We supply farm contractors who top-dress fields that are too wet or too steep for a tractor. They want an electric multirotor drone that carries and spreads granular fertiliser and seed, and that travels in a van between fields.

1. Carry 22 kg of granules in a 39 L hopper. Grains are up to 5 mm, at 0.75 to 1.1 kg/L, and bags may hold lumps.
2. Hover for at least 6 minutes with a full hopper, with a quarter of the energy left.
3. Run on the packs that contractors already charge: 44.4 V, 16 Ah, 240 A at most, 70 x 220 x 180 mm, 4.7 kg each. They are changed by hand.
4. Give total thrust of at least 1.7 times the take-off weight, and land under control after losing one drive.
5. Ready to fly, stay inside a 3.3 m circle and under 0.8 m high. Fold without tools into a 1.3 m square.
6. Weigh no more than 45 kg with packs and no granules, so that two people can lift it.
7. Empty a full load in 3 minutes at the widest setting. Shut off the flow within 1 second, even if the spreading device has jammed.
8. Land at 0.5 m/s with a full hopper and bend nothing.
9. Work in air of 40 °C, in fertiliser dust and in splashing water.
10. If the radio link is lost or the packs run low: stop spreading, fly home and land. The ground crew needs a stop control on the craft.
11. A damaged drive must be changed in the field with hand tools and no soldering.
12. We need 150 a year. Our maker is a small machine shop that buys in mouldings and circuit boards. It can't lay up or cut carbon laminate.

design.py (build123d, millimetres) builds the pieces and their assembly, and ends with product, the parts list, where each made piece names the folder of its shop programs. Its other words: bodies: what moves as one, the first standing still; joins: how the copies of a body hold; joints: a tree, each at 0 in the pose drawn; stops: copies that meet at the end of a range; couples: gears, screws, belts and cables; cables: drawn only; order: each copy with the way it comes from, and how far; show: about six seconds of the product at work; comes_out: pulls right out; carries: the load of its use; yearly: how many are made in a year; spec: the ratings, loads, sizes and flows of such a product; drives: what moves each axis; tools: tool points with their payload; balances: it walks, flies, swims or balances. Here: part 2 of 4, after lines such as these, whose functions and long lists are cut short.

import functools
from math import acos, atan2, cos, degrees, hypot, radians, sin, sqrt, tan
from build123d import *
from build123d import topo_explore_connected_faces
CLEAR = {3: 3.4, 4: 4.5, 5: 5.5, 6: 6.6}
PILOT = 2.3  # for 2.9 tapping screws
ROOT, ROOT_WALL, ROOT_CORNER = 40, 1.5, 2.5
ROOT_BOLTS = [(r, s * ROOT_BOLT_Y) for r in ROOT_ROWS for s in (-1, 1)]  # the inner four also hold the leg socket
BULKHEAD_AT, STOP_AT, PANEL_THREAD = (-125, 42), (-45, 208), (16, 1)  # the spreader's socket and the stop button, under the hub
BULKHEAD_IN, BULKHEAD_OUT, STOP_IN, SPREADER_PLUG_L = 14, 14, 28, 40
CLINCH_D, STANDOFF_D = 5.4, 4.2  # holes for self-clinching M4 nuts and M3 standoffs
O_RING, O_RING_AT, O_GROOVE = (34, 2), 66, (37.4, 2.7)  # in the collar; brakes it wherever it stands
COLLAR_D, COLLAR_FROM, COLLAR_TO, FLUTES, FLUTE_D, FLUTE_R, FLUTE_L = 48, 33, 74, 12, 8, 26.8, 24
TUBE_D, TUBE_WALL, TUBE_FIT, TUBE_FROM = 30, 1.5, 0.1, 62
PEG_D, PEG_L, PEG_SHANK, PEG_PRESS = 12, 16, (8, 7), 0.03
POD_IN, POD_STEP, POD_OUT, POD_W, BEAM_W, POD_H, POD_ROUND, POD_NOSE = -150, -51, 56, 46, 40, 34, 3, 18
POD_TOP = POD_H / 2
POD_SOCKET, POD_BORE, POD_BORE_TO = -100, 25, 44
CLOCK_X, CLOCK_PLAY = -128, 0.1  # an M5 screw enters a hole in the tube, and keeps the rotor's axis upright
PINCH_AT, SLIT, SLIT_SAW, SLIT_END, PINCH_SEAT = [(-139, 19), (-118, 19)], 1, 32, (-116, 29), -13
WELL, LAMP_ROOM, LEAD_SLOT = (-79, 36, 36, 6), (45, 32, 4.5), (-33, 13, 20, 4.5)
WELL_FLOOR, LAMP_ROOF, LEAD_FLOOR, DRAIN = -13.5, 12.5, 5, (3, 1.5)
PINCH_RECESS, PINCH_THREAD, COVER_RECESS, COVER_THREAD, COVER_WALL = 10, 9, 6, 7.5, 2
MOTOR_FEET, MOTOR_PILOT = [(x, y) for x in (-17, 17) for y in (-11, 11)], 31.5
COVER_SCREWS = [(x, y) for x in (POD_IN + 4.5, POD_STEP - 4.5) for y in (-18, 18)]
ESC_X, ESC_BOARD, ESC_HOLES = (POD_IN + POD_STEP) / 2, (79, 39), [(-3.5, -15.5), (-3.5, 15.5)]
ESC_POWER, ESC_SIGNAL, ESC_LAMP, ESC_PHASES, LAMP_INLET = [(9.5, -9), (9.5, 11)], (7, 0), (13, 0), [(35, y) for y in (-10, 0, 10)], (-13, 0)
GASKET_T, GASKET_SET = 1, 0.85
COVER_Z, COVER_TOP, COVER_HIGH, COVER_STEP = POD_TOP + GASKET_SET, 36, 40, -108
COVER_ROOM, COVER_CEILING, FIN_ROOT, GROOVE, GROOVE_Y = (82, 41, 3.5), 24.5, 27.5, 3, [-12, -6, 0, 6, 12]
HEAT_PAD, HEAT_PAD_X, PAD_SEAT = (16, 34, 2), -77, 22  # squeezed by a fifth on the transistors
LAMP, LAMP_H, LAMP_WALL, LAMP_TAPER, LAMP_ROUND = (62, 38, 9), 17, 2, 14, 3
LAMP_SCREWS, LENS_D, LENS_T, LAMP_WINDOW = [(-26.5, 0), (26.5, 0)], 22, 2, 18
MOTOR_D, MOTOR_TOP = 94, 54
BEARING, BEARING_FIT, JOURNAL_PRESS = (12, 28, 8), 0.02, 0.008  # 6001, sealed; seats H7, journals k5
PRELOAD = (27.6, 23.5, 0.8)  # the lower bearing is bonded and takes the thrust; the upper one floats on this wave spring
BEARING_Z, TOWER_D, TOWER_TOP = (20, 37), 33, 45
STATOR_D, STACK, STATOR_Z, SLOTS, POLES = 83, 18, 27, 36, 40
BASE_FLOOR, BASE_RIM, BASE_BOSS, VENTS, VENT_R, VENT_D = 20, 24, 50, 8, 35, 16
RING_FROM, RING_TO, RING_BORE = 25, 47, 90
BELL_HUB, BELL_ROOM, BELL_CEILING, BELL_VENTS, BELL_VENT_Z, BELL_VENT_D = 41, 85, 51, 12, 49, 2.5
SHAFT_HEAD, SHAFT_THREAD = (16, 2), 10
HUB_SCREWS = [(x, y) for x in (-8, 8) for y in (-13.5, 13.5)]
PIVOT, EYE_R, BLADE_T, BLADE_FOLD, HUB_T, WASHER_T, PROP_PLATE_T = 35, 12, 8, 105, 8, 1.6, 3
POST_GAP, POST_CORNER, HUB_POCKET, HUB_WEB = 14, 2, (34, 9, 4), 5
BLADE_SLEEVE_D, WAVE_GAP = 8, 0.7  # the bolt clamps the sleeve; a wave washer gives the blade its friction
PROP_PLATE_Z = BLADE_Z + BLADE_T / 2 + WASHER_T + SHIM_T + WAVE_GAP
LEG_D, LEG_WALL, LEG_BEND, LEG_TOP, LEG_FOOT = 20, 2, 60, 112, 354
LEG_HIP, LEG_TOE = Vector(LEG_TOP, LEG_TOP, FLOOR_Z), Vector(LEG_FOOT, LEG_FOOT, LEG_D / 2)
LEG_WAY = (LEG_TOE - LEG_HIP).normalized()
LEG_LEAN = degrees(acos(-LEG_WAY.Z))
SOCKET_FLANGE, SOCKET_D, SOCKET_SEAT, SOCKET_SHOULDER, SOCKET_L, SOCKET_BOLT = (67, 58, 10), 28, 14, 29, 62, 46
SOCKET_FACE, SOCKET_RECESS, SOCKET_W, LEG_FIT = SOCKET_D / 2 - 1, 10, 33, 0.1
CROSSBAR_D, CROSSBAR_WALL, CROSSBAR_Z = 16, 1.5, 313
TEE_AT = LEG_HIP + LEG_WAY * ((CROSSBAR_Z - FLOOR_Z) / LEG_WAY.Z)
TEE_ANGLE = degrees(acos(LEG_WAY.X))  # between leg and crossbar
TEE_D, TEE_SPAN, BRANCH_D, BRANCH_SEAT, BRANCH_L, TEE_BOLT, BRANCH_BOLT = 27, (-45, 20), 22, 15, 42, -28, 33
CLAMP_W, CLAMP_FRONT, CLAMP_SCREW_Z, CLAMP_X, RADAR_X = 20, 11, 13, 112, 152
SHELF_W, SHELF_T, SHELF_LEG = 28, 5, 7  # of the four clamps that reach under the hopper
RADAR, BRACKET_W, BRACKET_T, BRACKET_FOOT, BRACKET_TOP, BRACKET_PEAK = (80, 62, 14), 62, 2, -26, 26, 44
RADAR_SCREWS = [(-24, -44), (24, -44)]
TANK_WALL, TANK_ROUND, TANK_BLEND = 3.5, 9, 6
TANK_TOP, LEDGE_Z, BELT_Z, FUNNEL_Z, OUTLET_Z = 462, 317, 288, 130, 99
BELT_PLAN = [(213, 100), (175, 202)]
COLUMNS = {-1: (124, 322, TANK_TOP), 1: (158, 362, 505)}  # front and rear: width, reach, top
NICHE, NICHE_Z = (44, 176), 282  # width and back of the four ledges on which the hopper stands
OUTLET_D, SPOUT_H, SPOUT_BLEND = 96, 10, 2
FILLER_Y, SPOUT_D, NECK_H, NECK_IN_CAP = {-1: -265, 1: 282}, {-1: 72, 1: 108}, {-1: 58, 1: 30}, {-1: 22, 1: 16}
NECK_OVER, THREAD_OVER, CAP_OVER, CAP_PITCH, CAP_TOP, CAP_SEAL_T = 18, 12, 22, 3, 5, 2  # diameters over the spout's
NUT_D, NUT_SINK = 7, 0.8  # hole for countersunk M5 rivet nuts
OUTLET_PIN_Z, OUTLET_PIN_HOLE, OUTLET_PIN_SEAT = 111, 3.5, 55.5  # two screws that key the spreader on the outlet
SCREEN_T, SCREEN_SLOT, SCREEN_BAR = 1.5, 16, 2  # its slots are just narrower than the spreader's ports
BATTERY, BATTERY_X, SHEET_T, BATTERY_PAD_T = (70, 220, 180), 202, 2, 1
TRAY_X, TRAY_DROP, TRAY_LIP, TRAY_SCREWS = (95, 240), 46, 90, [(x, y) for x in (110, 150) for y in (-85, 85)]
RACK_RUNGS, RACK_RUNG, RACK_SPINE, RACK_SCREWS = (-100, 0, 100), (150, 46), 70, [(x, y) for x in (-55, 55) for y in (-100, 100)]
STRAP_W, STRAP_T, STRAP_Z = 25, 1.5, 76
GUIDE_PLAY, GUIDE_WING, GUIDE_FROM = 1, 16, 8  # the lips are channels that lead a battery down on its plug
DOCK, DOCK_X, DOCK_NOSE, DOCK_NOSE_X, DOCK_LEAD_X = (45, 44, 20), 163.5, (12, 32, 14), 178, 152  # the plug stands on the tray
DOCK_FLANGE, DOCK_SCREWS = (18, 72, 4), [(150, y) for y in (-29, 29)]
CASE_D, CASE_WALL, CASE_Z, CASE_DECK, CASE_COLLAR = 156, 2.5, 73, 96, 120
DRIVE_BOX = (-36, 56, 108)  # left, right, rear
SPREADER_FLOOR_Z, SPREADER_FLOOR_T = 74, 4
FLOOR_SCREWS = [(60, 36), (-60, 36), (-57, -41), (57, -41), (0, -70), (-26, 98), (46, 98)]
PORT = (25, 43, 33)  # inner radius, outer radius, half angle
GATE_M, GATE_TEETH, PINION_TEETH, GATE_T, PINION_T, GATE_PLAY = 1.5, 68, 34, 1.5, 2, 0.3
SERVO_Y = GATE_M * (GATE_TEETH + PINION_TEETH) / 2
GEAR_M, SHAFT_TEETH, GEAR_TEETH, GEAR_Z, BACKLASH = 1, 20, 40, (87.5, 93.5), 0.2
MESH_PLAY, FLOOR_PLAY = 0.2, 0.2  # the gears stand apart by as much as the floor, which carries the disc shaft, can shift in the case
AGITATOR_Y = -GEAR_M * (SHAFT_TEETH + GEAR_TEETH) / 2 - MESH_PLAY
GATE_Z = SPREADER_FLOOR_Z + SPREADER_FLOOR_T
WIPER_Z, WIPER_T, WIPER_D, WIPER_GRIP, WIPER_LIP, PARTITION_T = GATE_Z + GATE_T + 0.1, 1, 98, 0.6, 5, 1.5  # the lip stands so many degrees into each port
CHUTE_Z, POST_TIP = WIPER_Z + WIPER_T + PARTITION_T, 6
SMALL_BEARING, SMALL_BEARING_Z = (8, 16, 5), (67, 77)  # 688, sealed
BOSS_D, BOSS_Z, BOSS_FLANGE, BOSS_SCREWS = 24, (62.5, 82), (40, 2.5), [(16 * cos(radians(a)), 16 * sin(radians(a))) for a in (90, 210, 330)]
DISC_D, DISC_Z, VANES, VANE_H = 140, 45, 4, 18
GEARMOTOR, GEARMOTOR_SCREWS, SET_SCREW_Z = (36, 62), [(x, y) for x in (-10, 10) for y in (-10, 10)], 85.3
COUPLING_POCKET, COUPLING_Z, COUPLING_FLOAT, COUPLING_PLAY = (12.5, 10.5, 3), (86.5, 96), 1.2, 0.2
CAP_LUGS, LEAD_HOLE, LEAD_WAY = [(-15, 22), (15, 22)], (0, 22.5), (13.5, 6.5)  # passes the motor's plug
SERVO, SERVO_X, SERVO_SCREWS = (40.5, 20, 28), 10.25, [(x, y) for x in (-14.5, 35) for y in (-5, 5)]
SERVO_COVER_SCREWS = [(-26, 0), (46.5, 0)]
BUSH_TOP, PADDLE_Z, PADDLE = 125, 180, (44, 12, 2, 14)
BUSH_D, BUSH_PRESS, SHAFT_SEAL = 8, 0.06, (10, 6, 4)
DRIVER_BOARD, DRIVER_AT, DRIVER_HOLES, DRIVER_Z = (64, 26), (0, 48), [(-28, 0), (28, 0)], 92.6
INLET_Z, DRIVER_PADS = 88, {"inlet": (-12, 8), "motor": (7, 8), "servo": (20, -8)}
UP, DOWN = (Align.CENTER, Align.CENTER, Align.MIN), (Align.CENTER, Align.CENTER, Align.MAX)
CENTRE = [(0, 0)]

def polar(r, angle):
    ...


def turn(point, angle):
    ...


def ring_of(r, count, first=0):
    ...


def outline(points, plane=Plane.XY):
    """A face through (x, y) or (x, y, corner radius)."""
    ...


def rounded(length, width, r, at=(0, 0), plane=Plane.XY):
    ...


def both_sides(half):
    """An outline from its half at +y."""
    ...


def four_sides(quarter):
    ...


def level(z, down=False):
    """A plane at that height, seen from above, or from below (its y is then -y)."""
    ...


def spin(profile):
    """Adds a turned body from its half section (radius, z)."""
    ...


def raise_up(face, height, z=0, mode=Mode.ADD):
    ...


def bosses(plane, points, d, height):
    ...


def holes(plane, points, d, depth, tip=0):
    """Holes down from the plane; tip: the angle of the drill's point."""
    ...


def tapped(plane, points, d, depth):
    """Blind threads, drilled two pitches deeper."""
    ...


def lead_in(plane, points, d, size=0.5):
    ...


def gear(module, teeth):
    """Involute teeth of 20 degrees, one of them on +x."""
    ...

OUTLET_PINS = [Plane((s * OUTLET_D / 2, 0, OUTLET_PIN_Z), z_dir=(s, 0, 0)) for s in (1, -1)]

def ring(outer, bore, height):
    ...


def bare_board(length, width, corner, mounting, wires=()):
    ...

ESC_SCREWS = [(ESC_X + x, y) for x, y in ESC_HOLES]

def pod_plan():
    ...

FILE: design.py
def make_pod():
    top, bottom, end = level(POD_TOP), level(-POD_TOP, True), Plane((POD_IN, 0, 0), z_dir=(-1, 0, 0))
    below = lambda points: [(x, -y) for x, y in points]
    with BuildPart() as pod:
        raise_up(pod_plan(), POD_H, -POD_TOP)
        fillet([e for e in pod.edges().group_by(Axis.Z)[0] if e.center().X > POD_IN + 1], POD_ROUND)
        holes(end, CENTRE, POD_BORE, POD_BORE_TO - POD_IN, 140)
        holes(end, CENTRE, TUBE_D + TUBE_FIT, POD_SOCKET - POD_IN)
        lead_in(end, CENTRE, TUBE_D + TUBE_FIT)
        raise_up(rounded(*WELL[1:], (WELL[0], 0)), POD_H, WELL_FLOOR, Mode.SUBTRACT)
        raise_up(rounded(*LEAD_SLOT[1:], (LEAD_SLOT[0], 0)), POD_H, LEAD_FLOOR, Mode.SUBTRACT)
        raise_up(rounded(*LAMP_ROOM), POD_TOP + LAMP_ROOF, -POD_TOP, Mode.SUBTRACT)
        with Locations((0, 0, -POD_TOP)):  # drains the lamp room
            Box(DRAIN[0], POD_W, DRAIN[1], align=UP, mode=Mode.SUBTRACT)
        holes(top, CENTRE, MOTOR_PILOT, 8)
        lead_in(top, CENTRE, MOTOR_PILOT, 0.3)
        holes(top, MOTOR_FEET, CLEAR[4], 8)
        tapped(top, COVER_SCREWS + ESC_SCREWS, 3, COVER_THREAD)
        holes(bottom, LAMP_SCREWS, 3, 8)
        with BuildSketch(level(-SLIT / 2)):
            SlotArc(Edge.make_line((POD_IN - SLIT_SAW, SLIT_END[1]), SLIT_END), SLIT_SAW)
        extrude(amount=SLIT, mode=Mode.SUBTRACT)
        tapped(bottom, below(PINCH_AT), 4, POD_TOP + PINCH_THREAD)
        holes(bottom, below(PINCH_AT), CLEAR[4], POD_TOP)
        holes(bottom, below(PINCH_AT), PINCH_RECESS, POD_TOP + PINCH_SEAT)
        holes(Plane.XZ.offset(POD_W / 2), [(CLOCK_X, 0)], 5, POD_W / 2)
        holes(Plane.YZ.offset(POD_OUT), CENTRE, PEG_SHANK[0], POD_OUT - POD_BORE_TO)
    return pod.part


def cover_plan():
    return rounded(POD_STEP - POD_IN, POD_W, 3, (ESC_X, 0))


def cover_room(start, end):
    return rounded(end - start, *COVER_ROOM[1:], ((start + end) / 2, 0))


def cover_dome():
    return cover_room(ESC_X - COVER_ROOM[0] / 2, COVER_STEP - 3)


def cover_bays():
    """On each side of the heat pad's seat."""
    half = HEAT_PAD[0] / 2 + 1
    return [cover_room(ESC_X - COVER_ROOM[0] / 2, HEAT_PAD_X - half), cover_room(HEAT_PAD_X + half, ESC_X + COVER_ROOM[0] / 2)]


GROOVES = [((COVER_STEP + 4, y), (POD_STEP + 4, y)) for y in GROOVE_Y]


def make_esc_cover():
    with BuildPart() as cover:
        raise_up(cover_plan(), COVER_HIGH - COVER_Z, COVER_Z)
        raise_up(rounded(100, 100, 1, (COVER_STEP + 50, 0)), 10, COVER_TOP, Mode.SUBTRACT)
        raise_up(rounded(*COVER_ROOM, (ESC_X, 0)), PAD_SEAT - COVER_Z, COVER_Z, Mode.SUBTRACT)
        for bay in cover_bays():
            raise_up(bay, COVER_CEILING - COVER_Z, COVER_Z, Mode.SUBTRACT)
        raise_up(cover_dome(), COVER_HIGH - COVER_WALL - COVER_Z, COVER_Z, Mode.SUBTRACT)
        with BuildSketch(level(FIN_ROOT)):
            for line in GROOVES:
                SlotArc(Edge.make_line(*line), GROOVE)
        extrude(amount=COVER_TOP - FIN_ROOT, mode=Mode.SUBTRACT)
        holes(level(COVER_HIGH), COVER_SCREWS, CLEAR[3], COVER_HIGH)
        holes(level(COVER_HIGH), COVER_SCREWS, COVER_RECESS, COVER_HIGH - FIN_ROOT)
    return cover.part


def make_esc_gasket():  # seals the cover, insulates the board and passes its heat to the pod
    with BuildPart() as gasket:
        raise_up(cover_plan(), GASKET_T)
        raise_up(rounded(*WELL[1:], (WELL[0], 0)), GASKET_T, mode=Mode.SUBTRACT)
        holes(level(GASKET_T), COVER_SCREWS + ESC_SCREWS, CLEAR[3], GASKET_T)
    return gasket.part


def make_esc_board():
    return bare_board(*ESC_BOARD, 3, ESC_HOLES, ESC_POWER + ESC_PHASES)


def make_heat_pad():  # between the transistors and the cover
    with BuildPart() as pad:
        raise_up(rounded(*HEAT_PAD[:2], 2), HEAT_PAD[2])
    return pad.part


def make_lamp_board():
    return bare_board(*LAMP, LAMP_SCREWS)


def lamp_form(wall=0.0, past=0.0):
    """The cup lies rim down, at z = 0."""
    slope = tan(radians(LAMP_TAPER))
    at = lambda z: rounded(*(v - k * (wall + z * slope) for v, k in zip(LAMP, (2, 2, 1))), plane=level(z))
    with BuildPart() as form:
        loft([at(-past), at(LAMP_H - wall)], ruled=True)
        fillet(form.edges().group_by(Axis.Z)[-1], LAMP_ROUND - wall)
    return form.part


LAMP_SEAT = 2  # under the heads of its screws


def lamp_pockets():
    """Sunk seats for the screws, open to the cup's ends."""
    pockets = []
    for grow, z in ((LAMP_WALL, 0), (0, LAMP_SEAT)):
        with BuildPart() as pocket:
            for x, _ in LAMP_SCREWS:
                at = lambda z: rounded(*(v + k * (grow + z * 0.03) for v, k in zip((16, 7, 3.2), (2, 2, 1))), (x * 1.17, 0), level(z))
                loft([at(z), at(LAMP_H + 1)], ruled=True)
        pockets.append(pocket.part)
    return pockets


def lamp_room(past=0.0):
    with BuildPart() as room:
        add(lamp_form(LAMP_WALL, past))
        add(lamp_pockets()[0], mode=Mode.SUBTRACT)
    return room.part


def make_lamp_cup():
    with BuildPart() as cup:
        add(lamp_form())
        add(lamp_room(), mode=Mode.SUBTRACT)
        add(lamp_pockets()[1], mode=Mode.SUBTRACT)
        holes(level(LAMP_H), CENTRE, LAMP_WINDOW, LAMP_WALL)
        holes(level(LAMP_SEAT), LAMP_SCREWS, CLEAR[3], LAMP_SEAT)
    return cup.part


def make_lamp_lens():
    with BuildPart() as lens:
        Cylinder(LENS_D / 2, LENS_T, align=UP)
    return lens.part


# ---------------------------------------------------------------- Motor

SEAT_R, LOW_SEAT, HIGH_SEAT = (BEARING[1] + BEARING_FIT) / 2, BEARING_Z[0] + BEARING[2], BEARING_Z[1] - PRELOAD[2]
BASE_FOOT = POD_TOP - 1.5
BASE_UPPER = [(TOWER_D / 2 - 0.5, TOWER_TOP), (TOWER_D / 2, TOWER_TOP - 0.5), (TOWER_D / 2, STATOR_Z), (BASE_BOSS / 2, STATOR_Z), (BASE_BOSS / 2, BASE_RIM), (MOTOR_D / 2, BASE_RIM)]
BASE_LOWER = [(MOTOR_PILOT / 2 - 0.05, BASE_FOOT), (MOTOR_PILOT / 2 - 0.05, POD_TOP), (MOTOR_D / 2 - 1.5, POD_TOP), (MOTOR_D / 2, POD_TOP + 1.5)]
BASE_BORE = [(SEAT_R + 0.4, TOWER_TOP), (SEAT_R, TOWER_TOP - 0.4), (SEAT_R, HIGH_SEAT), (SEAT_R - 1.5, HIGH_SEAT), (SEAT_R - 1.5, LOW_SEAT), (SEAT_R, LOW_SEAT), (SEAT_R, BASE_FOOT + 0.4), (SEAT_R + 0.4, BASE_FOOT)]
BASE_TROUGH = (BASE_BOSS / 2, MOTOR_D / 2 - 2)


def make_motor_base():
    with BuildPart() as base:
        spin([*BASE_UPPER, *BASE_LOWER[::-1], *BASE_BORE[::-1]])
        revolve(outline([(r, z) for r, z in zip((*BASE_TROUGH, *BASE_TROUGH[::-1]), (BASE_FLOOR, BASE_FLOOR, BASE_RIM, BASE_RIM))], Plane.XZ), Axis.Z, mode=Mode.SUBTRACT)
        holes(level(BASE_RIM), ring_of(VENT_R, VENTS), VENT_D, BASE_RIM)
        holes(level(STATOR_Z), MOTOR_FEET, 4, STATOR_Z)
    return base.part


SHAFT_PRESS = BEARING[0] + 0.03
BELL_UPPER = [(BEARING[0] / 2, MOTOR_TOP), (BELL_HUB / 2 + 3, MOTOR_TOP), (MOTOR_D / 2 - 1, MOTOR_TOP - 1), (MOTOR_D / 2, MOTOR_TOP - 2)]
BELL_LIP = TOWER_TOP + 1  # underside of hub and rim
BELL_LOWER = [(BEARING[0] / 2, TOWER_TOP), (8, TOWER_TOP), (8, BELL_LIP), (RING_BORE / 2 - 0.02, BELL_LIP), (RING_BORE / 2 - 0.02, RING_TO), (MOTOR_D / 2, RING_TO)]


def make_bell():
    with BuildPart() as bell:
        spin([*BELL_UPPER, *BELL_LOWER[::-1]])
        revolve(outline([(BELL_HUB / 2, BELL_LIP), (BELL_ROOM / 2, BELL_LIP), (BELL_ROOM / 2, BELL_CEILING), (BELL_HUB / 2, BELL_CEILING)], Plane.XZ), Axis.Z, mode=Mode.SUBTRACT)
        lead_in(level(MOTOR_TOP), CENTRE, BEARING[0], 0.4)
        holes(level(MOTOR_TOP), HUB_SCREWS, 4, MOTOR_TOP - BELL_LIP)
        for x, y in ring_of(MOTOR_D / 2, BELL_VENTS):
            holes(Plane((x, y, BELL_VENT_Z), z_dir=(x, y, 0)), CENTRE, BELL_VENT_D, 6)
    return bell.part


def make_flux_ring():
    return ring(MOTOR_D, RING_BORE, RING_TO - RING_FROM)


SHAFT_END, JOURNAL_R = BEARING_Z[0] + 0.5, (BEARING[0] + JOURNAL_PRESS) / 2
SHAFT = [(JOURNAL_R - 0.5, SHAFT_END), (JOURNAL_R, SHAFT_END + 0.5), (JOURNAL_R, TOWER_TOP), (SHAFT_PRESS / 2, TOWER_TOP + 0.5), (SHAFT_PRESS / 2, MOTOR_TOP), (SHAFT_HEAD[0] / 2, MOTOR_TOP), (SHAFT_HEAD[0] / 2, MOTOR_TOP + SHAFT_HEAD[1])]


def make_motor_shaft():
    with BuildPart() as shaft:
        spin([(0, SHAFT_END), *SHAFT, (0, SHAFT[-1][1])])
        tapped(level(SHAFT_END, True), CENTRE, 5, SHAFT_THREAD)
    return shaft.part


BEARING_SPACER, THRUST_WASHER = (16, BEARING[0] + 0.2, BEARING_Z[1] - LOW_SEAT), (16, CLEAR[5], 2)


def make_bearing_spacer():
    return ring(*BEARING_SPACER)


def make_thrust_washer():
    return ring(*THRUST_WASHER)


def make_stator():
    """Bought wound: laminations on an aluminium hub, with 36 coils."""
    tip = STATOR_D / 2
    tooth = [(29, -1.3), (tip - 1.5, -1.3), (tip - 1.2, -2.7), (tip - 0.1, -2.7), (tip - 0.1, 2.7), (tip - 1.2, 2.7), (tip - 1.5, 1.3), (29, 1.3)]
    with BuildPart() as stator:
        raise_up(outline([turn(p, 360 * k / SLOTS) for k in range(SLOTS) for p in tooth]), STACK)
        holes(level(STACK), CENTRE, TOWER_D + 0.05, STACK)
        holes(level(STACK), ring_of(23, 4), 8, STACK)
        with Locations((0, 0, STACK / 2)), PolarLocations(34.5, SLOTS):
            Box(9.5, 4.8, STACK + 7)
    return stator.part


def make_magnet_ring():
    """Bought: 40 magnets in a thin cage."""
    inner, outer, half = STATOR_D / 2 + 0.5, RING_BORE / 2 - 0.02, 150 / POLES
    pole = [(outer - 0.8, -half), (inner + 0.1, -half), (inner + 0.1, half), (outer - 0.8, half)]
    with BuildPart() as magnets:
        Cylinder(outer, STACK, align=UP)
        raise_up(outline([polar(r, a + 360 * k / POLES) for k in range(POLES) for r, a in pole]), STACK, mode=Mode.SUBTRACT)
    return magnets.part


# The post's corners stop the blades
POST_HALF = ((POST_GAP + POST_CORNER) * sin(radians(BLADE_FOLD)) - EYE_R - POST_CORNER) / -cos(radians(BLADE_FOLD)) + POST_CORNER
PIVOTS = [(PIVOT, 0), (-PIVOT, 0)]
PROP_POST_H, HUB_RECESS = PROP_PLATE_Z - MOTOR_TOP, (SHAFT_HEAD[0] + 0.1, SHAFT_HEAD[1] + 0.5)


def hub_plan():
    return outline(four_sides([(PIVOT + 11, 11, 10), (18, 11, 4.5), (13.5, 18.5, 4)]))


def hub_post_plan():
    return rounded(2 * (PIVOT - POST_GAP), 2 * POST_HALF, POST_CORNER)


def make_prop_hub():
    with BuildPart() as hub:
        raise_up(hub_plan(), HUB_T)
        raise_up(hub_post_plan(), PROP_POST_H)
        raise_up(rounded(*HUB_POCKET), PROP_POST_H, HUB_WEB, Mode.SUBTRACT)
        holes(level(0, True), CENTRE, *HUB_RECESS)
        lead_in(level(0, True), CENTRE, HUB_RECESS[0], 0.3)
        holes(level(HUB_T), HUB_SCREWS, CLEAR[4], HUB_T)
        holes(level(HUB_T), PIVOTS, 6, HUB_T)
    return hub.part


BLADE_SLEEVE = (BLADE_SLEEVE_D, 6.1, PROP_POST_H - HUB_T)


def make_blade_sleeve():
    return ring(*BLADE_SLEEVE)


def make_prop_plate():
    with BuildPart() as plate:
        with BuildSketch():
            SlotCenterToCenter(2 * PIVOT, 18)
        extrude(amount=PROP_PLATE_T)
        holes(level(PROP_PLATE_T), PIVOTS, 6.2, PROP_PLATE_T)
    return plate.part


# ---------------------------------------------------------------- Landing gear

LEG_R = hypot(LEG_TOP, LEG_TOP)
SOCKET_HOLES, SOCKET_THREAD = [(r - LEG_R, y) for r, y in ROOT_BOLTS[:4]], 12
SOCKET_FROM = SOCKET_HOLES[0][0] - 7
SOCKET_TO, SOCKET_CORNER = SOCKET_FROM + SOCKET_FLANGE[0], 15  # its outer corners are cut to clear the rim seal
SOCKET_AXIS = Plane((0, 0, 0), (0, 1, 0), (sin(radians(LEG_LEAN)), 0, -cos(radians(LEG_LEAN))))
LEG_END = LEG_HIP + LEG_WAY * SOCKET_SEAT
# The tee's z runs up the leg, its branch toward +x
TEE_PLANE = Plane(TEE_AT, Vector(-1, 0, 0) + LEG_WAY * LEG_WAY.X, -LEG_WAY)
BRANCH = Plane((0, 0, 0), (0, 1, 0), (sin(radians(TEE_ANGLE)), 0, cos(radians(TEE_ANGLE))))
CROSSBAR_L = 2 * (TEE_AT.X - BRANCH_SEAT)
BRANCH_BOLT_WAY = TEE_PLANE.y_dir  # square to leg and crossbar
LEG_HOLES = [(LEG_HIP + LEG_WAY * SOCKET_BOLT, Vector(-1, 1, 0).normalized()), (TEE_AT - LEG_WAY * TEE_BOLT, BRANCH_BOLT_WAY)]


def rearward(v):
    return Vector(v.X, -v.Y, v.Z)


def socket_side():
    """The leg socket seen from the side, before its boss is rounded."""
    thick, half, lean = SOCKET_FLANGE[2], SOCKET_D / 2 + 1, radians(LEG_LEAN)
    at = lambda along, out: (along * sin(lean) + out * cos(lean), out * sin(lean) - along * cos(lean))
    root = lambda out: (*at((thick + out * sin(lean)) / cos(lean), out), 5.5)
    return outline([(SOCKET_FROM, 0), (SOCKET_FROM, -thick), root(-half), at(SOCKET_L, -half), at(SOCKET_L, half), root(half), (SOCKET_TO, -thick), (SOCKET_TO, 0)], Plane.XZ)


def socket_plan():
    half = SOCKET_FLANGE[1] / 2
    return outline(both_sides([(SOCKET_FROM, half), (SOCKET_TO - SOCKET_CORNER, half), (SOCKET_TO, SOCKET_W / 2)]))


def make_leg_socket():
    with BuildPart() as socket:
        extrude(socket_side(), SOCKET_W / 2, both=True)
        raise_up(socket_plan(), SOCKET_FLANGE[2], -SOCKET_FLANGE[2])
        revolve(SOCKET_AXIS * outline([(SOCKET_D / 2, SOCKET_SHOULDER), (24, SOCKET_SHOULDER), (24, SOCKET_L), (SOCKET_D / 2, SOCKET_L)], Plane.XZ), Axis((0, 0, 0), SOCKET_AXIS.z_dir), mode=Mode.SUBTRACT)
        holes(SOCKET_AXIS.offset(SOCKET_L), CENTRE, LEG_D + LEG_FIT, SOCKET_L - SOCKET_SEAT)
        lead_in(SOCKET_AXIS.offset(SOCKET_L), CENTRE, LEG_D + LEG_FIT)
        tapped(level(0), SOCKET_HOLES, 5, SOCKET_THREAD)
        for side in (1, -1):
            face = Plane(SOCKET_AXIS.z_dir * SOCKET_BOLT + Vector(0, side * SOCKET_D / 2, 0), z_dir=(0, side, 0))
            holes(face, CENTRE, SOCKET_RECESS, SOCKET_D / 2 - SOCKET_FACE)
            holes(face, CENTRE, CLEAR[4], SOCKET_D / 2)
    return socket.part


def make_leg_frame():
    with BuildPart() as frame:
        with BuildLine() as path:
            FilletPolyline(LEG_END, LEG_TOE, rearward(LEG_TOE), rearward(LEG_END), radius=LEG_BEND)
        with BuildSketch(Plane(LEG_END, z_dir=LEG_WAY)):
            Circle(LEG_D / 2)
            Circle(LEG_D / 2 - LEG_WALL, mode=Mode.SUBTRACT)
        sweep(path=path.wire())
        for at, way in LEG_HOLES:
            with Locations(Plane(at, z_dir=way), Plane(rearward(at), z_dir=rearward(way))):
                Cylinder(CLEAR[4] / 2, 2 * LEG_D, mode=Mode.SUBTRACT)
    return frame.part


def make_leg_tee():
    low, high = TEE_SPAN
    bolts = [(Plane((0, 0, TEE_BOLT), z_dir=(0, 1, 0)), TEE_D), (Plane(BRANCH.z_dir * BRANCH_BOLT, z_dir=(0, 1, 0)), BRANCH_D)]
    with BuildPart() as tee:
        spin([(0, low), (TEE_D / 2 - 1.5, low), (TEE_D / 2, low + 8), (TEE_D / 2, high - 4), (TEE_D / 2 - 1.5, high), (0, high)])
        bosses(BRANCH, CENTRE, BRANCH_D, BRANCH_L)
        for plane, across in bolts:
            bosses(plane.offset(-across / 2 - 0.5), CENTRE, 10, across + 1)
            holes(plane.offset(across), CENTRE, CLEAR[4], 2 * across)
        holes(level(high), CENTRE, LEG_D + 0.3, high - low)
        holes(BRANCH.offset(BRANCH_L), CENTRE, CROSSBAR_D + 0.3, BRANCH_L - BRANCH_SEAT)
        lead_in(BRANCH.offset(BRANCH_L), CENTRE, CROSSBAR_D + 0.3)
        lead_in(level(low, True), CENTRE, LEG_D + 0.3)
    return tee.part


def make_crossbar():
    with BuildPart() as bar:
        Cylinder(CROSSBAR_D / 2, CROSSBAR_L, rotation=(0, 90, 0))
        Cylinder(CROSSBAR_D / 2 - CROSSBAR_WALL, CROSSBAR_L, rotation=(0, 90, 0), mode=Mode.SUBTRACT)
        with Locations(*[Plane((s * (TEE_AT.X - BRANCH_BOLT), 0, 0), z_dir=BRANCH_BOLT_WAY) for s in (1, -1)]):
            Cylinder(CLEAR[4] / 2, 2 * CROSSBAR_D, mode=Mode.SUBTRACT)
    return bar.part


CLAMP_BACK = round(TEE_AT.Y - BELT_PLAN[1][1], 1)
CLAMP_SLIT, CLAMP_HALF, CLAMP_STEP = 2, 18.5, -7.5
CLAMP_HEAD = [(-CLAMP_FRONT, -CLAMP_HALF, 2), (-CLAMP_FRONT, CLAMP_HALF, 2), (CLAMP_FRONT, CLAMP_HALF, 2), (CLAMP_FRONT, CLAMP_STEP, 1), (CLAMP_BACK, CLAMP_STEP, 1)]
SHELF_Z, SHELF_TO, SHELF_FROM = NICHE_Z - CROSSBAR_Z, round(TEE_AT.Y - NICHE[1] - TANK_BLEND - 1), CLAMP_BACK - SHELF_LEG
CLAMP_FOOT = [(CLAMP_BACK, -CLAMP_HALF, 1)]
SHELF_FOOT = [(CLAMP_BACK, SHELF_Z, 2), (SHELF_TO, SHELF_Z, 1), (SHELF_TO, SHELF_Z - SHELF_T, 1), (SHELF_FROM, SHELF_Z - SHELF_T, 4), (SHELF_FROM, -CLAMP_HALF, 3)]


def clamp_section(foot):
    with BuildSketch() as section:
        add(outline([*CLAMP_HEAD, *foot][::-1]))
        Circle(CROSSBAR_D / 2 + 0.05, mode=Mode.SUBTRACT)
    return section.face()


def bar_clamp(foot, width):
    """The crossbar runs along x, the hopper lies at +y."""
    front = Plane((0, -CLAMP_FRONT, 0), (1, 0, 0), (0, -1, 0))
    with BuildPart() as clamp:
        extrude(Plane.YZ * clamp_section(foot), width / 2, both=True)
        Box(width, CLAMP_SLIT, CLAMP_HALF, align=UP, mode=Mode.SUBTRACT)
        holes(front, [(0, -CLAMP_SCREW_Z)], CLEAR[5], CLAMP_FRONT + CLAMP_BACK)
        holes(front, [(0, CLAMP_SCREW_Z)], 4, 2 * CLAMP_FRONT)
        holes(front, [(0, CLAMP_SCREW_Z)], CLEAR[4], CLAMP_FRONT)
    return clamp.part


def make_bar_clamp():
    return bar_clamp(CLAMP_FOOT, CLAMP_W)


def make_hopper_clamp():
    """The hopper stands on its shelf."""
    return bar_clamp(SHELF_FOOT, SHELF_W)


BRACKET_BACK = -CLAMP_FRONT
BRACKET_TOE = RADAR_SCREWS[0][1] - 16
BRACKET_HEAD = [(BRACKET_W / 2, BRACKET_TOP, 3), (7, BRACKET_TOP, 2), (2, BRACKET_PEAK, 1), (-2, BRACKET_PEAK, 1), (-7, BRACKET_TOP, 2), (-BRACKET_W / 2, BRACKET_TOP, 3)]


def make_radar_bracket():
    """About the crossbar's axis, like the clamp."""
    t, back, foot = BRACKET_T, BRACKET_BACK, BRACKET_FOOT
    face = Plane((0, back - t, 0), (1, 0, 0), (0, -1, 0))
    with BuildPart() as bracket:
        extrude(outline([(back, 0), (back - t, 0), (back - t, foot + t, t), (BRACKET_TOE, foot + t), (BRACKET_TOE, foot), (back, foot, 2 * t)], Plane.YZ), BRACKET_W / 2, both=True)
        extrude(outline([(-BRACKET_W / 2, 0), (BRACKET_W / 2, 0), *BRACKET_HEAD], face), t, dir=(0, 1, 0))
        holes(face, [(0, CLAMP_SCREW_Z)], CLEAR[4], t)
        holes(face, [(0, -CLAMP_SCREW_Z)], CLEAR[5], t)
        holes(level(foot + t), RADAR_SCREWS, CLEAR[3], t)
    return bracket.part


# ---------------------------------------------------------------- On the hopper

# Each filler's sizes follow its spout; s is -1 for the front one, 1 for the rear one
CAP_THREAD, CAP_Z = {s: (SPOUT_D[s] + THREAD_OVER, CAP_PITCH) for s in COLUMNS}, {s: NECK_H[s] - NECK_IN_CAP[s] for s in COLUMNS}
CAP_ROOM = {s: NECK_IN_CAP[s] + 0.8 * CAP_SEAL_T for s in COLUMNS}  # the seal is squeezed by a fifth
CAP_RELIEF = 5


def neck_outside(s):
    r, foot, top, shoulder = CAP_THREAD[s][0] / 2, (SPOUT_D[s] + NECK_OVER) / 2, NECK_H[s], CAP_Z[s] - 1
    return [(r - 2, top), (r, top - 2), (r, shoulder + CAP_RELIEF), (r - 2.2, shoulder + CAP_RELIEF), (r - 2.2, shoulder), (foot, shoulder), (foot, 0)]


def neck_inside(s):
    r, top = SPOUT_D[s] / 2, NECK_H[s]
    return [(r + 0.5, top), (r - 0.5, top - 2), (r - 0.5, SPOUT_H + 2), (r + 0.5, SPOUT_H + 2), (r + 0.5, SPOUT_BLEND), (r + 0.5 + SPOUT_BLEND, 0)]


def cap_outside(s):
    r, top = (SPOUT_D[s] + CAP_OVER) / 2, NECK_IN_CAP[s] + CAP_TOP
    return [(r - 2, top), (r, top - 2), (r, 0)]


def cap_inside(s):
    r, room = CAP_THREAD[s][0] / 2, CAP_ROOM[s]
    return [(r, 0), (r, room - CAP_RELIEF), (r + 0.3, room - CAP_RELIEF), (r + 0.3, room)]


def cap_flutes(s):
    """Their centres and their length."""
    return ring_of((SPOUT_D[s] + CAP_OVER) / 2 + 2.5, 24), NECK_IN_CAP[s] - 2


def filler_neck(s):
    with BuildPart() as neck:
        spin([*neck_outside(s), *neck_inside(s)[::-1]])
    return neck.part


def filler_cap(s):
    top, (flutes, length) = cap_outside(s)[0][1], cap_flutes(s)
    with BuildPart() as cap:
        spin([(0, top), *cap_outside(s), *cap_inside(s), (0, CAP_ROOM[s])])
        holes(level(top), flutes, FLUTE_D, length)
    return cap.part


def cap_seal(s):
    return ring(CAP_THREAD[s][0] - 4, SPOUT_D[s] - 6, CAP_SEAL_T)


def screen(s):  # keeps lumps out; it lies on the spout at the foot of the neck, and lifts out
    bore, pitch = SPOUT_D[s] - 2 * TANK_WALL, SCREEN_SLOT + SCREEN_BAR
    with BuildPart() as plate:
        Cylinder(SPOUT_D[s] / 2 - 1, SCREEN_T, align=UP)
        with BuildSketch() as slots:
            with GridLocations(pitch, 1, round(bore / pitch), 1):
                Rectangle(SCREEN_SLOT, bore)
            Circle(bore / 2 - 0.5, mode=Mode.INTERSECT)
            fillet(slots.vertices(), 2)
        extrude(amount=SCREEN_T, mode=Mode.SUBTRACT)
    return plate.part


def make_filler_neck():
    return filler_neck(-1)


def make_rear_neck():
    return filler_neck(1)


def make_filler_cap():
    return filler_cap(-1)


def make_rear_cap():
    return filler_cap(1)


def make_cap_seal():
    return cap_seal(-1)


def make_rear_cap_seal():
    return cap_seal(1)


def make_screen():
    return screen(-1)


def make_rear_screen():
    return screen(1)


TRAY_HALF, LIP_Y, GUIDE_HALF = 100, BATTERY[1] / 2 + 2.5, BATTERY[0] / 2 + GUIDE_PLAY
LIP_W, WING_LEAD = 2 * (GUIDE_HALF - SHEET_T), 8
STRAP_SLOT = (STRAP_W + 3, 5, 2)


def make_battery_tray():
    t, (inner, outer) = SHEET_T, TRAY_X
    with BuildPart() as tray:
        extrude(outline([(inner, 0), (outer - t, 0, t), (outer - t, -TRAY_DROP), (outer, -TRAY_DROP), (outer, t, 2 * t), (inner, t)], Plane.XZ), TRAY_HALF, both=True)
        lips = [(LIP_Y, TRAY_LIP), (LIP_Y, t, t), (-LIP_Y, t, t), (-LIP_Y, TRAY_LIP), (-LIP_Y - t, TRAY_LIP), (-LIP_Y - t, 0, 2 * t), (LIP_Y + t, 0, 2 * t), (LIP_Y + t, TRAY_LIP)]
        extrude(outline(lips, Plane.YZ.offset(BATTERY_X)), LIP_W / 2, both=True)
        tip = LIP_Y - GUIDE_WING
        wing = [(GUIDE_HALF, LIP_Y, t), (GUIDE_HALF, tip), (GUIDE_HALF + t, tip), (GUIDE_HALF + t, LIP_Y + t, 2 * t)]
        for s in (1, -1):
            channel = [(BATTERY_X + x, s * y, *r) for x, y, *r in wing + [(-x, *rest) for x, *rest in wing[::-1]]]
            raise_up(outline(channel), TRAY_LIP - GUIDE_FROM, GUIDE_FROM)
            extrude(outline([(s * tip, TRAY_LIP - WING_LEAD), (s * (tip + WING_LEAD), TRAY_LIP), (s * tip, TRAY_LIP)], Plane.YZ.offset(BATTERY_X)), BATTERY[0], both=True, mode=Mode.SUBTRACT)
        extrude(rounded(*STRAP_SLOT, (BATTERY_X, STRAP_Z), Plane.XZ), 2 * LIP_Y, both=True, mode=Mode.SUBTRACT)
        holes(level(t), TRAY_SCREWS + DOCK_SCREWS, CLEAR[5], t)
    return tray.part

def make_battery_pad():  # keeps the battery from sliding and chafing
    with BuildPart() as pad:
        raise_up(rounded(BATTERY[0] - 4, 2 * TRAY_HALF - 4, 5), BATTERY_PAD_T)
        raise_up(rounded(DOCK[0] + 4, DOCK[1] + 4, 3, (DOCK_X - BATTERY_X, 0)), BATTERY_PAD_T, mode=Mode.SUBTRACT)
    return pad.part


def make_rack():
    length, width = RACK_RUNG
    with BuildPart() as rack:
        raise_up(rounded(RACK_SPINE, RACK_RUNGS[-1] - RACK_RUNGS[0], 1), SHEET_T)
        for y in RACK_RUNGS:
            raise_up(rounded(length, width, 5, (0, y)), SHEET_T)
        holes(level(SHEET_T), RACK_SCREWS, CLEAR[5], SHEET_T)
    return rack.part


# ---------------------------------------------------------------- Spreader


def sector(inner, outer, half, corner):
    with BuildSketch() as port:
        Circle(outer)
        Circle(inner, mode=Mode.SUBTRACT)
        Polygon((0, 0), polar(2 * outer, -half), polar(2 * outer, half), align=None, mode=Mode.INTERSECT)
        fillet(port.vertices(), corner)
    return port.face()


def ports(grow=0.0):
    port = sector(*PORT, 3.5)
    port = Face(port.outer_wire().offset_2d(grow)) if grow else port
    return [port, Rot(0, 0, 180) * port]


def case_plan(inset=0.0):
    left, right, rear = DRIVE_BOX
    with BuildSketch() as plan:
        Circle(CASE_D / 2 - inset)
        add(rounded(right - left - 2 * inset, rear - inset, 10 - inset, ((left + right) / 2, (rear - inset) / 2)))
    return plan.face()


COLLAR_BOLT, COLLAR_SLIT, COLLAR_WALL = (-57, 111, 9), 4, 5  # y, z, half the width over its ears


def make_spreader_case():
    top, under = level(OUTLET_Z), level(CASE_DECK, True)
    servo_screws = [(x, SERVO_Y + y) for x, y in SERVO_SCREWS]
    driver_screws = [(DRIVER_AT[0] + x, DRIVER_AT[1] + y) for x, y in DRIVER_HOLES]
    y, z, ears = COLLAR_BOLT
    with BuildPart() as case:
        raise_up(case_plan(), OUTLET_Z - CASE_Z, CASE_Z)
        fillet(case.edges().group_by(Axis.Z)[-1], 2.5)
        raise_up(case_plan(CASE_WALL), CASE_DECK - CASE_Z, CASE_Z, Mode.SUBTRACT)
        spin([(OUTLET_D / 2 + 0.2, OUTLET_Z), (OUTLET_D / 2 + COLLAR_WALL, OUTLET_Z), (OUTLET_D / 2 + COLLAR_WALL, CASE_COLLAR), (OUTLET_D / 2 + 1.2, CASE_COLLAR), (OUTLET_D / 2 + 0.2, CASE_COLLAR - 1)])
        extrude(outline([(-OUTLET_D / 2 - 2, z - 7), (y - 5, z - 7, 3), (y - 5, z + 7, 3), (-OUTLET_D / 2 - 2, z + 7)], Plane.YZ), ears, both=True)
        holes(Plane.YZ.offset(ears), [(y, z)], CLEAR[4], 2 * ears)
        with Locations((0, -50, OUTLET_Z)):  # slit and relief of the clamp collar
            Box(COLLAR_SLIT, 26, 30, align=UP, mode=Mode.SUBTRACT)
            Box(110, 60, 2, align=UP, mode=Mode.SUBTRACT)
        for pin in OUTLET_PINS:
            bosses(pin.offset(2), CENTRE, 8, OUTLET_PIN_SEAT - OUTLET_D / 2 - 2)
            holes(pin.offset(OUTLET_PIN_SEAT - OUTLET_D / 2), CENTRE, PILOT, 9)
        for angle in (20, 55, 90, 125, 160):  # ribs behind the collar
            extrude(Rot(0, 0, angle) * outline([(51, OUTLET_Z), (72 if angle in (20, 160) else 59, OUTLET_Z), (51, CASE_COLLAR - 4)], Plane.XZ), 1.25, both=True)
        for wall, port in zip(ports(2), ports()):  # chutes through the gear chamber
            raise_up(wall, CASE_DECK - CHUTE_Z, CHUTE_Z)
            raise_up(port, OUTLET_Z - CASE_Z, CASE_Z, Mode.SUBTRACT)
        bosses(level(CHUTE_Z), FLOOR_SCREWS, 8, CASE_DECK - CHUTE_Z)
        bosses(level(GATE_Z), FLOOR_SCREWS, POST_TIP, CHUTE_Z - GATE_Z)
        holes(level(GATE_Z, True), [(a, -b) for a, b in FLOOR_SCREWS], PILOT, 12)
        bosses(level(CASE_DECK - 6), servo_screws, 7, 6)
        holes(top, servo_screws, PILOT, 9)
        raise_up(rounded(SERVO[0] + 0.6, SERVO[1] + 0.6, 1, (SERVO_X, SERVO_Y)), 10, CASE_DECK - 7, Mode.SUBTRACT)
        bosses(level(CASE_DECK - 6), [(a, SERVO_Y + b) for a, b in SERVO_COVER_SCREWS], 7, 6)
        holes(top, [(a, SERVO_Y + b) for a, b in SERVO_COVER_SCREWS], PILOT, 9)
        bosses(level(DRIVER_Z), driver_screws, 7, 10)
        holes(level(DRIVER_Z, True), [(a, -b) for a, b in driver_screws], PILOT, 8.6)
        bosses(top, [(0, AGITATOR_Y)], SHAFT_SEAL[0] + 5, BUSH_TOP - OUTLET_Z)
        holes(level(BUSH_TOP), [(0, AGITATOR_Y)], BUSH_D, BUSH_TOP - CASE_DECK)
        holes(level(BUSH_TOP), [(0, AGITATOR_Y)], SHAFT_SEAL[0], SHAFT_SEAL[2])
        lead_in(under, [(0, -AGITATOR_Y)], BUSH_D)
        holes(top, CENTRE, 22.3, OUTLET_Z - CASE_DECK)
        holes(top, GEARMOTOR_SCREWS + CAP_LUGS, CLEAR[3], OUTLET_Z - CASE_DECK)
        raise_up(rounded(*LEAD_WAY, 1, LEAD_HOLE), OUTLET_Z - CASE_DECK, CASE_DECK, Mode.SUBTRACT)
        holes(Plane((-CASE_D / 2, 0, INLET_Z), z_dir=(-1, 0, 0)), CENTRE, 9, 4)
    return case.part


def make_motor_cap():
    radius, high = GEARMOTOR[0] / 2 + 1, GEARMOTOR[1] + 6
    with BuildPart() as cap:
        spin([(0, 0), (radius + 2, 0), (radius + 2, high), (0, high + 9)])
        bosses(level(0), [LEAD_HOLE], 11, high)
        raise_up(rounded(LEAD_WAY[0] + 5, LEAD_WAY[1] + 5, 3, LEAD_HOLE), 3)
        for x, y in CAP_LUGS:
            raise_up(outline([(x * 0.6, y * 0.6 - 3), (x * 1.25, y - 1, 2), (x, y + 5, 2), (x * 0.35, y * 0.8)][::1 if x > 0 else -1]), 12)
        holes(level(0, True), [(x, -y) for x, y in CAP_LUGS], PILOT, 10)
        revolve(outline([(0, 0), (radius, 0), (radius, high - 1), (0, high + 7)], Plane.XZ), Axis.Z, mode=Mode.SUBTRACT)
        raise_up(rounded(7, 12, 3.4, (0, LEAD_HOLE[1] - 2.5)), high - 2, mode=Mode.SUBTRACT)
    return cap.part


def make_servo_cover():
    length, width, high = 61, SERVO[1] + 6, 21
    with BuildPart() as cover:
        raise_up(rounded(length, width, 4, (SERVO_X, 0)), high)
        fillet(cover.edges().group_by(Axis.Z)[-1], 3)
        raise_up(rounded(length + 20, 10, 4, (SERVO_X, 0)), 3)
        for x in range(-12, 36, 6):  # cooling ribs
            raise_up(rounded(2, 3, 0.5, (x, width / 2 + 1)), high - 4)
        raise_up(rounded(length - 4, width - 4, 2, (SERVO_X, 0)), high - 2, mode=Mode.SUBTRACT)
        holes(level(3), SERVO_COVER_SCREWS, CLEAR[3], 3)
    return cover.part


def make_spreader_floor():
    with BuildPart() as floor:
        raise_up(case_plan(CASE_WALL + FLOOR_PLAY), SPREADER_FLOOR_T)
        for port in ports():
            raise_up(port, SPREADER_FLOOR_T, mode=Mode.SUBTRACT)
        top = level(SPREADER_FLOOR_T)
        holes(top, CENTRE, BOSS_D + 0.2, SPREADER_FLOOR_T)
        holes(top, FLOOR_SCREWS, CLEAR[3], SPREADER_FLOOR_T)
        holes(top, BOSS_SCREWS, 3, SPREADER_FLOOR_T)
    return floor.part


SMALL_R, FLANGE_Z = (SMALL_BEARING[1] + BEARING_FIT) / 2, SPREADER_FLOOR_Z - BOSS_FLANGE[1]
SMALL_SHOULDER = SMALL_BEARING_Z[0] + SMALL_BEARING[2] + 0.3  # the upper bearing is bonded, the lower one floats
BOSS_UPPER = [(BOSS_D / 2 - 0.5, BOSS_Z[1]), (BOSS_D / 2, BOSS_Z[1] - 0.5), (BOSS_D / 2, SPREADER_FLOOR_Z), (BOSS_FLANGE[0] / 2, SPREADER_FLOOR_Z)]
BOSS_LOWER = [(BOSS_D / 2 - 1, BOSS_Z[0]), (BOSS_D / 2 - 1, FLANGE_Z), (BOSS_FLANGE[0] / 2, FLANGE_Z)]
BOSS_BORE = [(SMALL_R + 0.3, BOSS_Z[1]), (SMALL_R, BOSS_Z[1] - 0.3), (SMALL_R, SMALL_BEARING_Z[1]), (SMALL_R - 1, SMALL_BEARING_Z[1]),
             (SMALL_R - 1, SMALL_SHOULDER), (SMALL_R, SMALL_SHOULDER), (SMALL_R, BOSS_Z[0] + 0.3), (SMALL_R + 0.3, BOSS_Z[0])]


def make_bearing_boss():
    with BuildPart() as boss:
        spin([*BOSS_UPPER, *BOSS_LOWER[::-1], *BOSS_BORE[::-1]])
        holes(level(SPREADER_FLOOR_Z), BOSS_SCREWS, CLEAR[3], BOSS_FLANGE[1])
    return boss.part


def gate_windows():
    """They stand over the ports after a quarter turn; drawn shut."""
    return [Rot(0, 0, 90) * port for port in ports()]


def make_gate():  # thinner than a granule, so that its windows carry none along
    with BuildPart() as gate:
        raise_up(gear(GATE_M, GATE_TEETH), GATE_T)
        holes(level(GATE_T), CENTRE, BOSS_D + GATE_PLAY, GATE_T)
        for window in gate_windows():
            raise_up(window, GATE_T, mode=Mode.SUBTRACT)
    return gate.part


def make_wiper():
    """Lies on the gate over the whole path of its windows; its lips give way to a granule that the gate would nip."""
    with BuildPart() as wiper:
        Cylinder(WIPER_D / 2, WIPER_T, align=UP)
        holes(level(WIPER_T), CENTRE, BOSS_D - WIPER_GRIP, WIPER_T)
        for angle in (0, 180):
            raise_up(Rot(0, 0, angle) * sector(*PORT[:2], PORT[2] - WIPER_LIP, 3.5), WIPER_T, mode=Mode.SUBTRACT)
    return wiper.part


def make_partition():
    """Shuts the gears and the board off from the gate."""
    with BuildPart() as partition:
        raise_up(case_plan(CASE_WALL + 0.2), PARTITION_T)
        for port in ports():
            raise_up(port, PARTITION_T, mode=Mode.SUBTRACT)
        top = level(PARTITION_T)
        holes(top, CENTRE, BOSS_D + 1, PARTITION_T)
        holes(top, [(0, SERVO_Y)], HORN_D + 3, PARTITION_T)
        holes(top, FLOOR_SCREWS, POST_TIP + 0.4, PARTITION_T)
    return partition.part


HORN_D, HORN_T, HORN_PILOT, HORN_SCREWS = 20, 3, 6, ring_of(7, 4, 45)  # the servo's disc horn: four M3 on a circle of 14
PINION_Z, PINION_H, PINION_RECESS = GATE_Z + 0.3, 5.3, (6, 2.3)


def make_gate_pinion():
    with BuildPart() as pinion:
        raise_up(gear(GATE_M, PINION_TEETH), PINION_T)
        Cylinder(HORN_D / 2 + 1, PINION_H, align=UP)
        holes(level(PINION_H), CENTRE, HORN_PILOT, PINION_H)
        holes(level(PINION_H), HORN_SCREWS, CLEAR[3], PINION_H)
        holes(level(0, True), HORN_SCREWS, *PINION_RECESS)
    return pinion.part


SLEEVE_Z = BOSS_Z[0] - 0.5
DISC_SEAT, DISC_HUB_TOP, DISC_FLAT, MOTOR_FLAT, DISC_JOURNAL = 55, SLEEVE_Z - WASHER_T, 3.2, 2.5, SMALL_BEARING[0] + 0.008
DISC_SHAFT = [(2.4, DISC_Z), (3, DISC_Z + 0.6), (3, DISC_SEAT - 0.7), (2.3, DISC_SEAT - 0.7), (2.3, DISC_SEAT + 1.3), (3.6, DISC_SEAT + 1.3), (4, DISC_SEAT + 1.7), (4, SMALL_BEARING_Z[0] - 0.5), (DISC_JOURNAL / 2, SMALL_BEARING_Z[0]), (DISC_JOURNAL / 2, BOSS_Z[1]), (5.2, BOSS_Z[1]), (5.2, BOSS_Z[1] + 0.7), (8.5, BOSS_Z[1] + 0.7), (8.5, GEAR_Z[0])]
SLIP_BORE = 6.05


def make_disc_shaft():
    with BuildPart() as shaft:
        spin([(0, DISC_Z), *DISC_SHAFT, (0, GEAR_Z[0])])
        raise_up(gear(GEAR_M, SHAFT_TEETH), GEAR_Z[1] - GEAR_Z[0], GEAR_Z[0])
        raise_up(rounded(*COUPLING_POCKET), GEAR_Z[1] - COUPLING_Z[0], COUPLING_Z[0], Mode.SUBTRACT)
        with Locations((DISC_FLAT + 2, 0, SLEEVE_Z)):
            Box(4, 10, SLEEVE_Z - DISC_SEAT, align=DOWN, mode=Mode.SUBTRACT)
    return shaft.part


def make_coupling():
    """The middle piece of an Oldham coupling: it slides along x in the disc shaft's pocket, and the motor's flats slide along y in it."""
    (length, width, corner), (low, high) = COUPLING_POCKET, COUPLING_Z
    with BuildPart() as coupling:
        raise_up(rounded(length - COUPLING_FLOAT, width - COUPLING_PLAY, corner), high - low, low)
        raise_up(rounded(2 * MOTOR_FLAT + COUPLING_PLAY, 6 + COUPLING_FLOAT, 1.2), high - low, low, Mode.SUBTRACT)
    return coupling.part


SEAL_SLEEVE = (10, SMALL_BEARING[0] + 0.05, SMALL_BEARING_Z[0] - SLEEVE_Z)


def make_seal_sleeve():  # one runs in the lip seal, one lies between the inner rings
    return ring(*SEAL_SLEEVE)


def make_disc():
    with BuildPart() as disc:
        spin([(8, DISC_Z), (DISC_D / 2, DISC_Z), (DISC_D / 2, DISC_Z + 3), (24, DISC_Z + 3), (10, DISC_HUB_TOP - 1), (10, DISC_HUB_TOP), (0, DISC_HUB_TOP), (0, DISC_SEAT), (8, DISC_SEAT)])
        with BuildSketch(level(DISC_Z + 2)):  # forward-curved vanes
            for k in range(VANES):
                SlotArc(Edge.make_three_point_arc(*[polar(r, a + 360 * k / VANES) for r, a in ((16, 0), (44, 4), (DISC_D / 2 - 2, 16))]), 2.5)
        extrude(amount=VANE_H + 1)
        with BuildSketch(level(DISC_Z)):
            Circle(SMALL_BEARING[0] / 2 + 0.15)
            with Locations((DISC_FLAT + 0.15, 0)):
                Rectangle(4, 10, align=(Align.MIN, Align.CENTER), mode=Mode.SUBTRACT)
        extrude(amount=20, mode=Mode.SUBTRACT)
    return disc.part


GEAR_HUB, AGITATOR_END, AGITATOR_FLAT = 21, BOSS_Z[1] + 0.7, 2.2
BUSH_END, BUSH_R = BUSH_TOP - SHAFT_SEAL[2], (BUSH_D + BUSH_PRESS) / 2
BUSH = [(BUSH_R - 0.3, BUSH_END), (BUSH_R, BUSH_END - 0.6), (BUSH_R, CASE_DECK), (5.5, CASE_DECK), (5.5, GEAR_Z[1] + 0.2)]
AGITATOR_D, AGITATOR_TOP, AGITATOR_THREAD, BUSH_BORE = 6, PADDLE_Z + PADDLE[2] - 0.1, 9, 6.1
CLIP_SEAT, CLIP_GROOVE = 5, (BUSH_TOP + WASHER_T + 0.1, 0.8)  # for a DIN 6799 clip, size 5


def make_agitator_gear():
    with BuildPart() as wheel:
        raise_up(gear(GEAR_M, GEAR_TEETH), GEAR_Z[1] - GEAR_Z[0], GEAR_Z[0])
        bosses(level(AGITATOR_END), CENTRE, GEAR_HUB, GEAR_Z[0] - AGITATOR_END)
        holes(level(GEAR_Z[1]), CENTRE, SLIP_BORE, GEAR_Z[1])
        holes(Plane((GEAR_HUB / 2, 0, SET_SCREW_Z), z_dir=(1, 0, 0)), CENTRE, 3, GEAR_HUB / 2)
    return wheel.part


def make_agitator_bush():  # of acetal: fertiliser attacks bronze
    with BuildPart() as bush:
        spin([*BUSH, (BUSH_BORE / 2, BUSH[-1][1]), (BUSH_BORE / 2, BUSH_END)])
    return bush.part


def make_agitator_shaft():
    groove, width = CLIP_GROOVE
    r, seat, top = AGITATOR_D / 2, CLIP_SEAT / 2, AGITATOR_TOP
    with BuildPart() as shaft:
        spin([(0, AGITATOR_END), (r, AGITATOR_END), (r, groove), (seat, groove), (seat, groove + width), (r, groove + width), (r, top), (0, top)])
        tapped(level(top), CENTRE, 3, AGITATOR_THREAD)
        for low, high in ((AGITATOR_END, GEAR_Z[0]), (PADDLE_Z, top)):
            with Locations((AGITATOR_FLAT + 1, 0, low)):
                Box(2, 8, high - low, align=UP, mode=Mode.SUBTRACT)
    return shaft.part


def paddle_hole():
    with BuildSketch() as hole:
        Circle(3.1)
        with Locations((AGITATOR_FLAT + 0.1, 0)):
            Rectangle(4, 10, align=(Align.MIN, Align.CENTER), mode=Mode.SUBTRACT)
    return hole.face()


def make_paddle():
    length, width, t, finger = PADDLE
    x = length / 2
    with BuildPart() as paddle:
        extrude(outline([(x, finger), (x - t, finger), (x - t, t, t), (t - x, t, t), (t - x, finger), (-x, finger), (-x, 0, 2 * t), (x, 0, 2 * t)], Plane.XZ), width / 2, both=True)
        raise_up(paddle_hole(), t, mode=Mode.SUBTRACT)
    return paddle.part


def make_driver_board():  # switches the gear motor, and limits and reports its current
    return bare_board(*DRIVER_BOARD, 2, DRIVER_HOLES)


# ---------------------------------------------------------------- Bought parts


def screw(d, length, head, key, deep):
    with BuildPart() as piece:
        spin([(0, -length), (0.38 * d, -length), (d / 2, 0.12 * d - length), (d / 2, 0), *head, (0, head[-1][1])])
        raise_up(outline(ring_of(key / sqrt(3), 6)), deep, head[-1][1] - deep, Mode.SUBTRACT)
    return piece.part


def cap_screw(d, length):
    r, key = {3: (2.75, 2.5), 4: (3.5, 3), 5: (4.25, 4), 6: (5, 5)}[d]
    return screw(d, length, [(r, 0), (r, 0.9 * d), (0.9 * r, d)], key, 0.55 * d)


def button_screw(d, length):
    r, high, key = 0.95 * d, 0.55 * d, {3: 2, 4: 2.5, 5: 3, 6: 4}[d]
    return screw(d, length, [(r, 0), (r, 0.15 * high), (0.91 * r, 0.4 * high), (0.44 * r, high)], key, 0.6 * high)


def tapping_screw(length):
    with BuildPart() as piece:
        spin([(0, -length), (0.3, -length), (1.45, 2.3 - length), (1.45, 0), (2.75, 0), (2.75, 1.4), (1.8, 2.4), (0, 2.4)])
        with Locations((0, 0, 2.4)):
            Box(3, 0.6, 1.2, align=DOWN, mode=Mode.SUBTRACT)
            Box(0.6, 3, 1.2, align=DOWN, mode=Mode.SUBTRACT)
    return piece.part


def set_screw(length):
    with BuildPart() as piece:
        spin([(0, -length), (1.15, -length), (1.5, 0.36 - length), (1.5, 0), (0, 0)])
        raise_up(outline(ring_of(0.87, 6)), 1.5, -1.5, Mode.SUBTRACT)
    return piece.part


def lock_nut(d):
    flats, body, high = {4: (7, 3.2, 5), 5: (8, 4.7, 6.2), 6: (10, 5.2, 7)}[d]
    with BuildPart() as nut:
        raise_up(outline(ring_of(flats / sqrt(3), 6, 30)), body)
        spin([(0, body), (0.47 * flats, body), (0.4 * flats, high), (0, high)])
        holes(level(high), CENTRE, d, high)
    return nut.part


def dowel(d, length):
    with BuildPart() as pin:
        Cylinder(d / 2, length, align=UP)
        chamfer(pin.edges().filter_by(GeomType.CIRCLE), d / 10)
    return pin.part


def thin_nut(d, flats, high):
    with BuildPart() as nut:
        raise_up(outline(ring_of(flats / sqrt(3), 6)), high)
        holes(level(high), CENTRE, d, high)
    return nut.part


def make_rivet_nut():
    """As set: its bulb lies behind the hopper's wall."""
    r, back = NUT_D / 2, -TANK_WALL - 0.3
    with BuildPart() as nut:
        spin([(0, -16.5), (r, -16.5), (r, back - 1.6), (r + 1.5, back - 0.8), (r + 1.5, back), (r, back), (r, -NUT_SINK), (r + NUT_SINK, 0), (2.6, 0), (2.6, -6), (2.5, -6), (2.5, -15.5), (0, -15.5)])
    return nut.part


def make_clinch_nut():
    with BuildPart() as nut:
        spin([(2, -0.9), (CLINCH_D / 2, -0.9), (CLINCH_D / 2, 0), (3.95, 0), (3.95, 2), (2, 2)])
    return nut.part


def make_hub_standoff():
    with BuildPart() as standoff:
        raise_up(outline(ring_of(7 / sqrt(3), 6)), ROOT)
        holes(level(ROOT), CENTRE, 4, ROOT)
    return standoff.part


def make_o_ring():
    with BuildPart() as o_ring:
        Torus(sum(O_RING) / 2, O_RING[1] / 2)
    return o_ring.part


def through_plate(outside, d, length):
    """A unit that hangs under z = 0, with its threaded shank above."""
    with BuildPart() as unit:
        spin([(0, outside[-1][1]), *outside[::-1], (d / 2, 0), (d / 2, length), (0, length)])
    return unit.part


def make_stop_button():
    return through_plate([(10, 0), (10, -4), (7, -4), (7, -9), (13, -9), (13, -14), (9, -17)], PANEL_THREAD[0], STOP_IN)
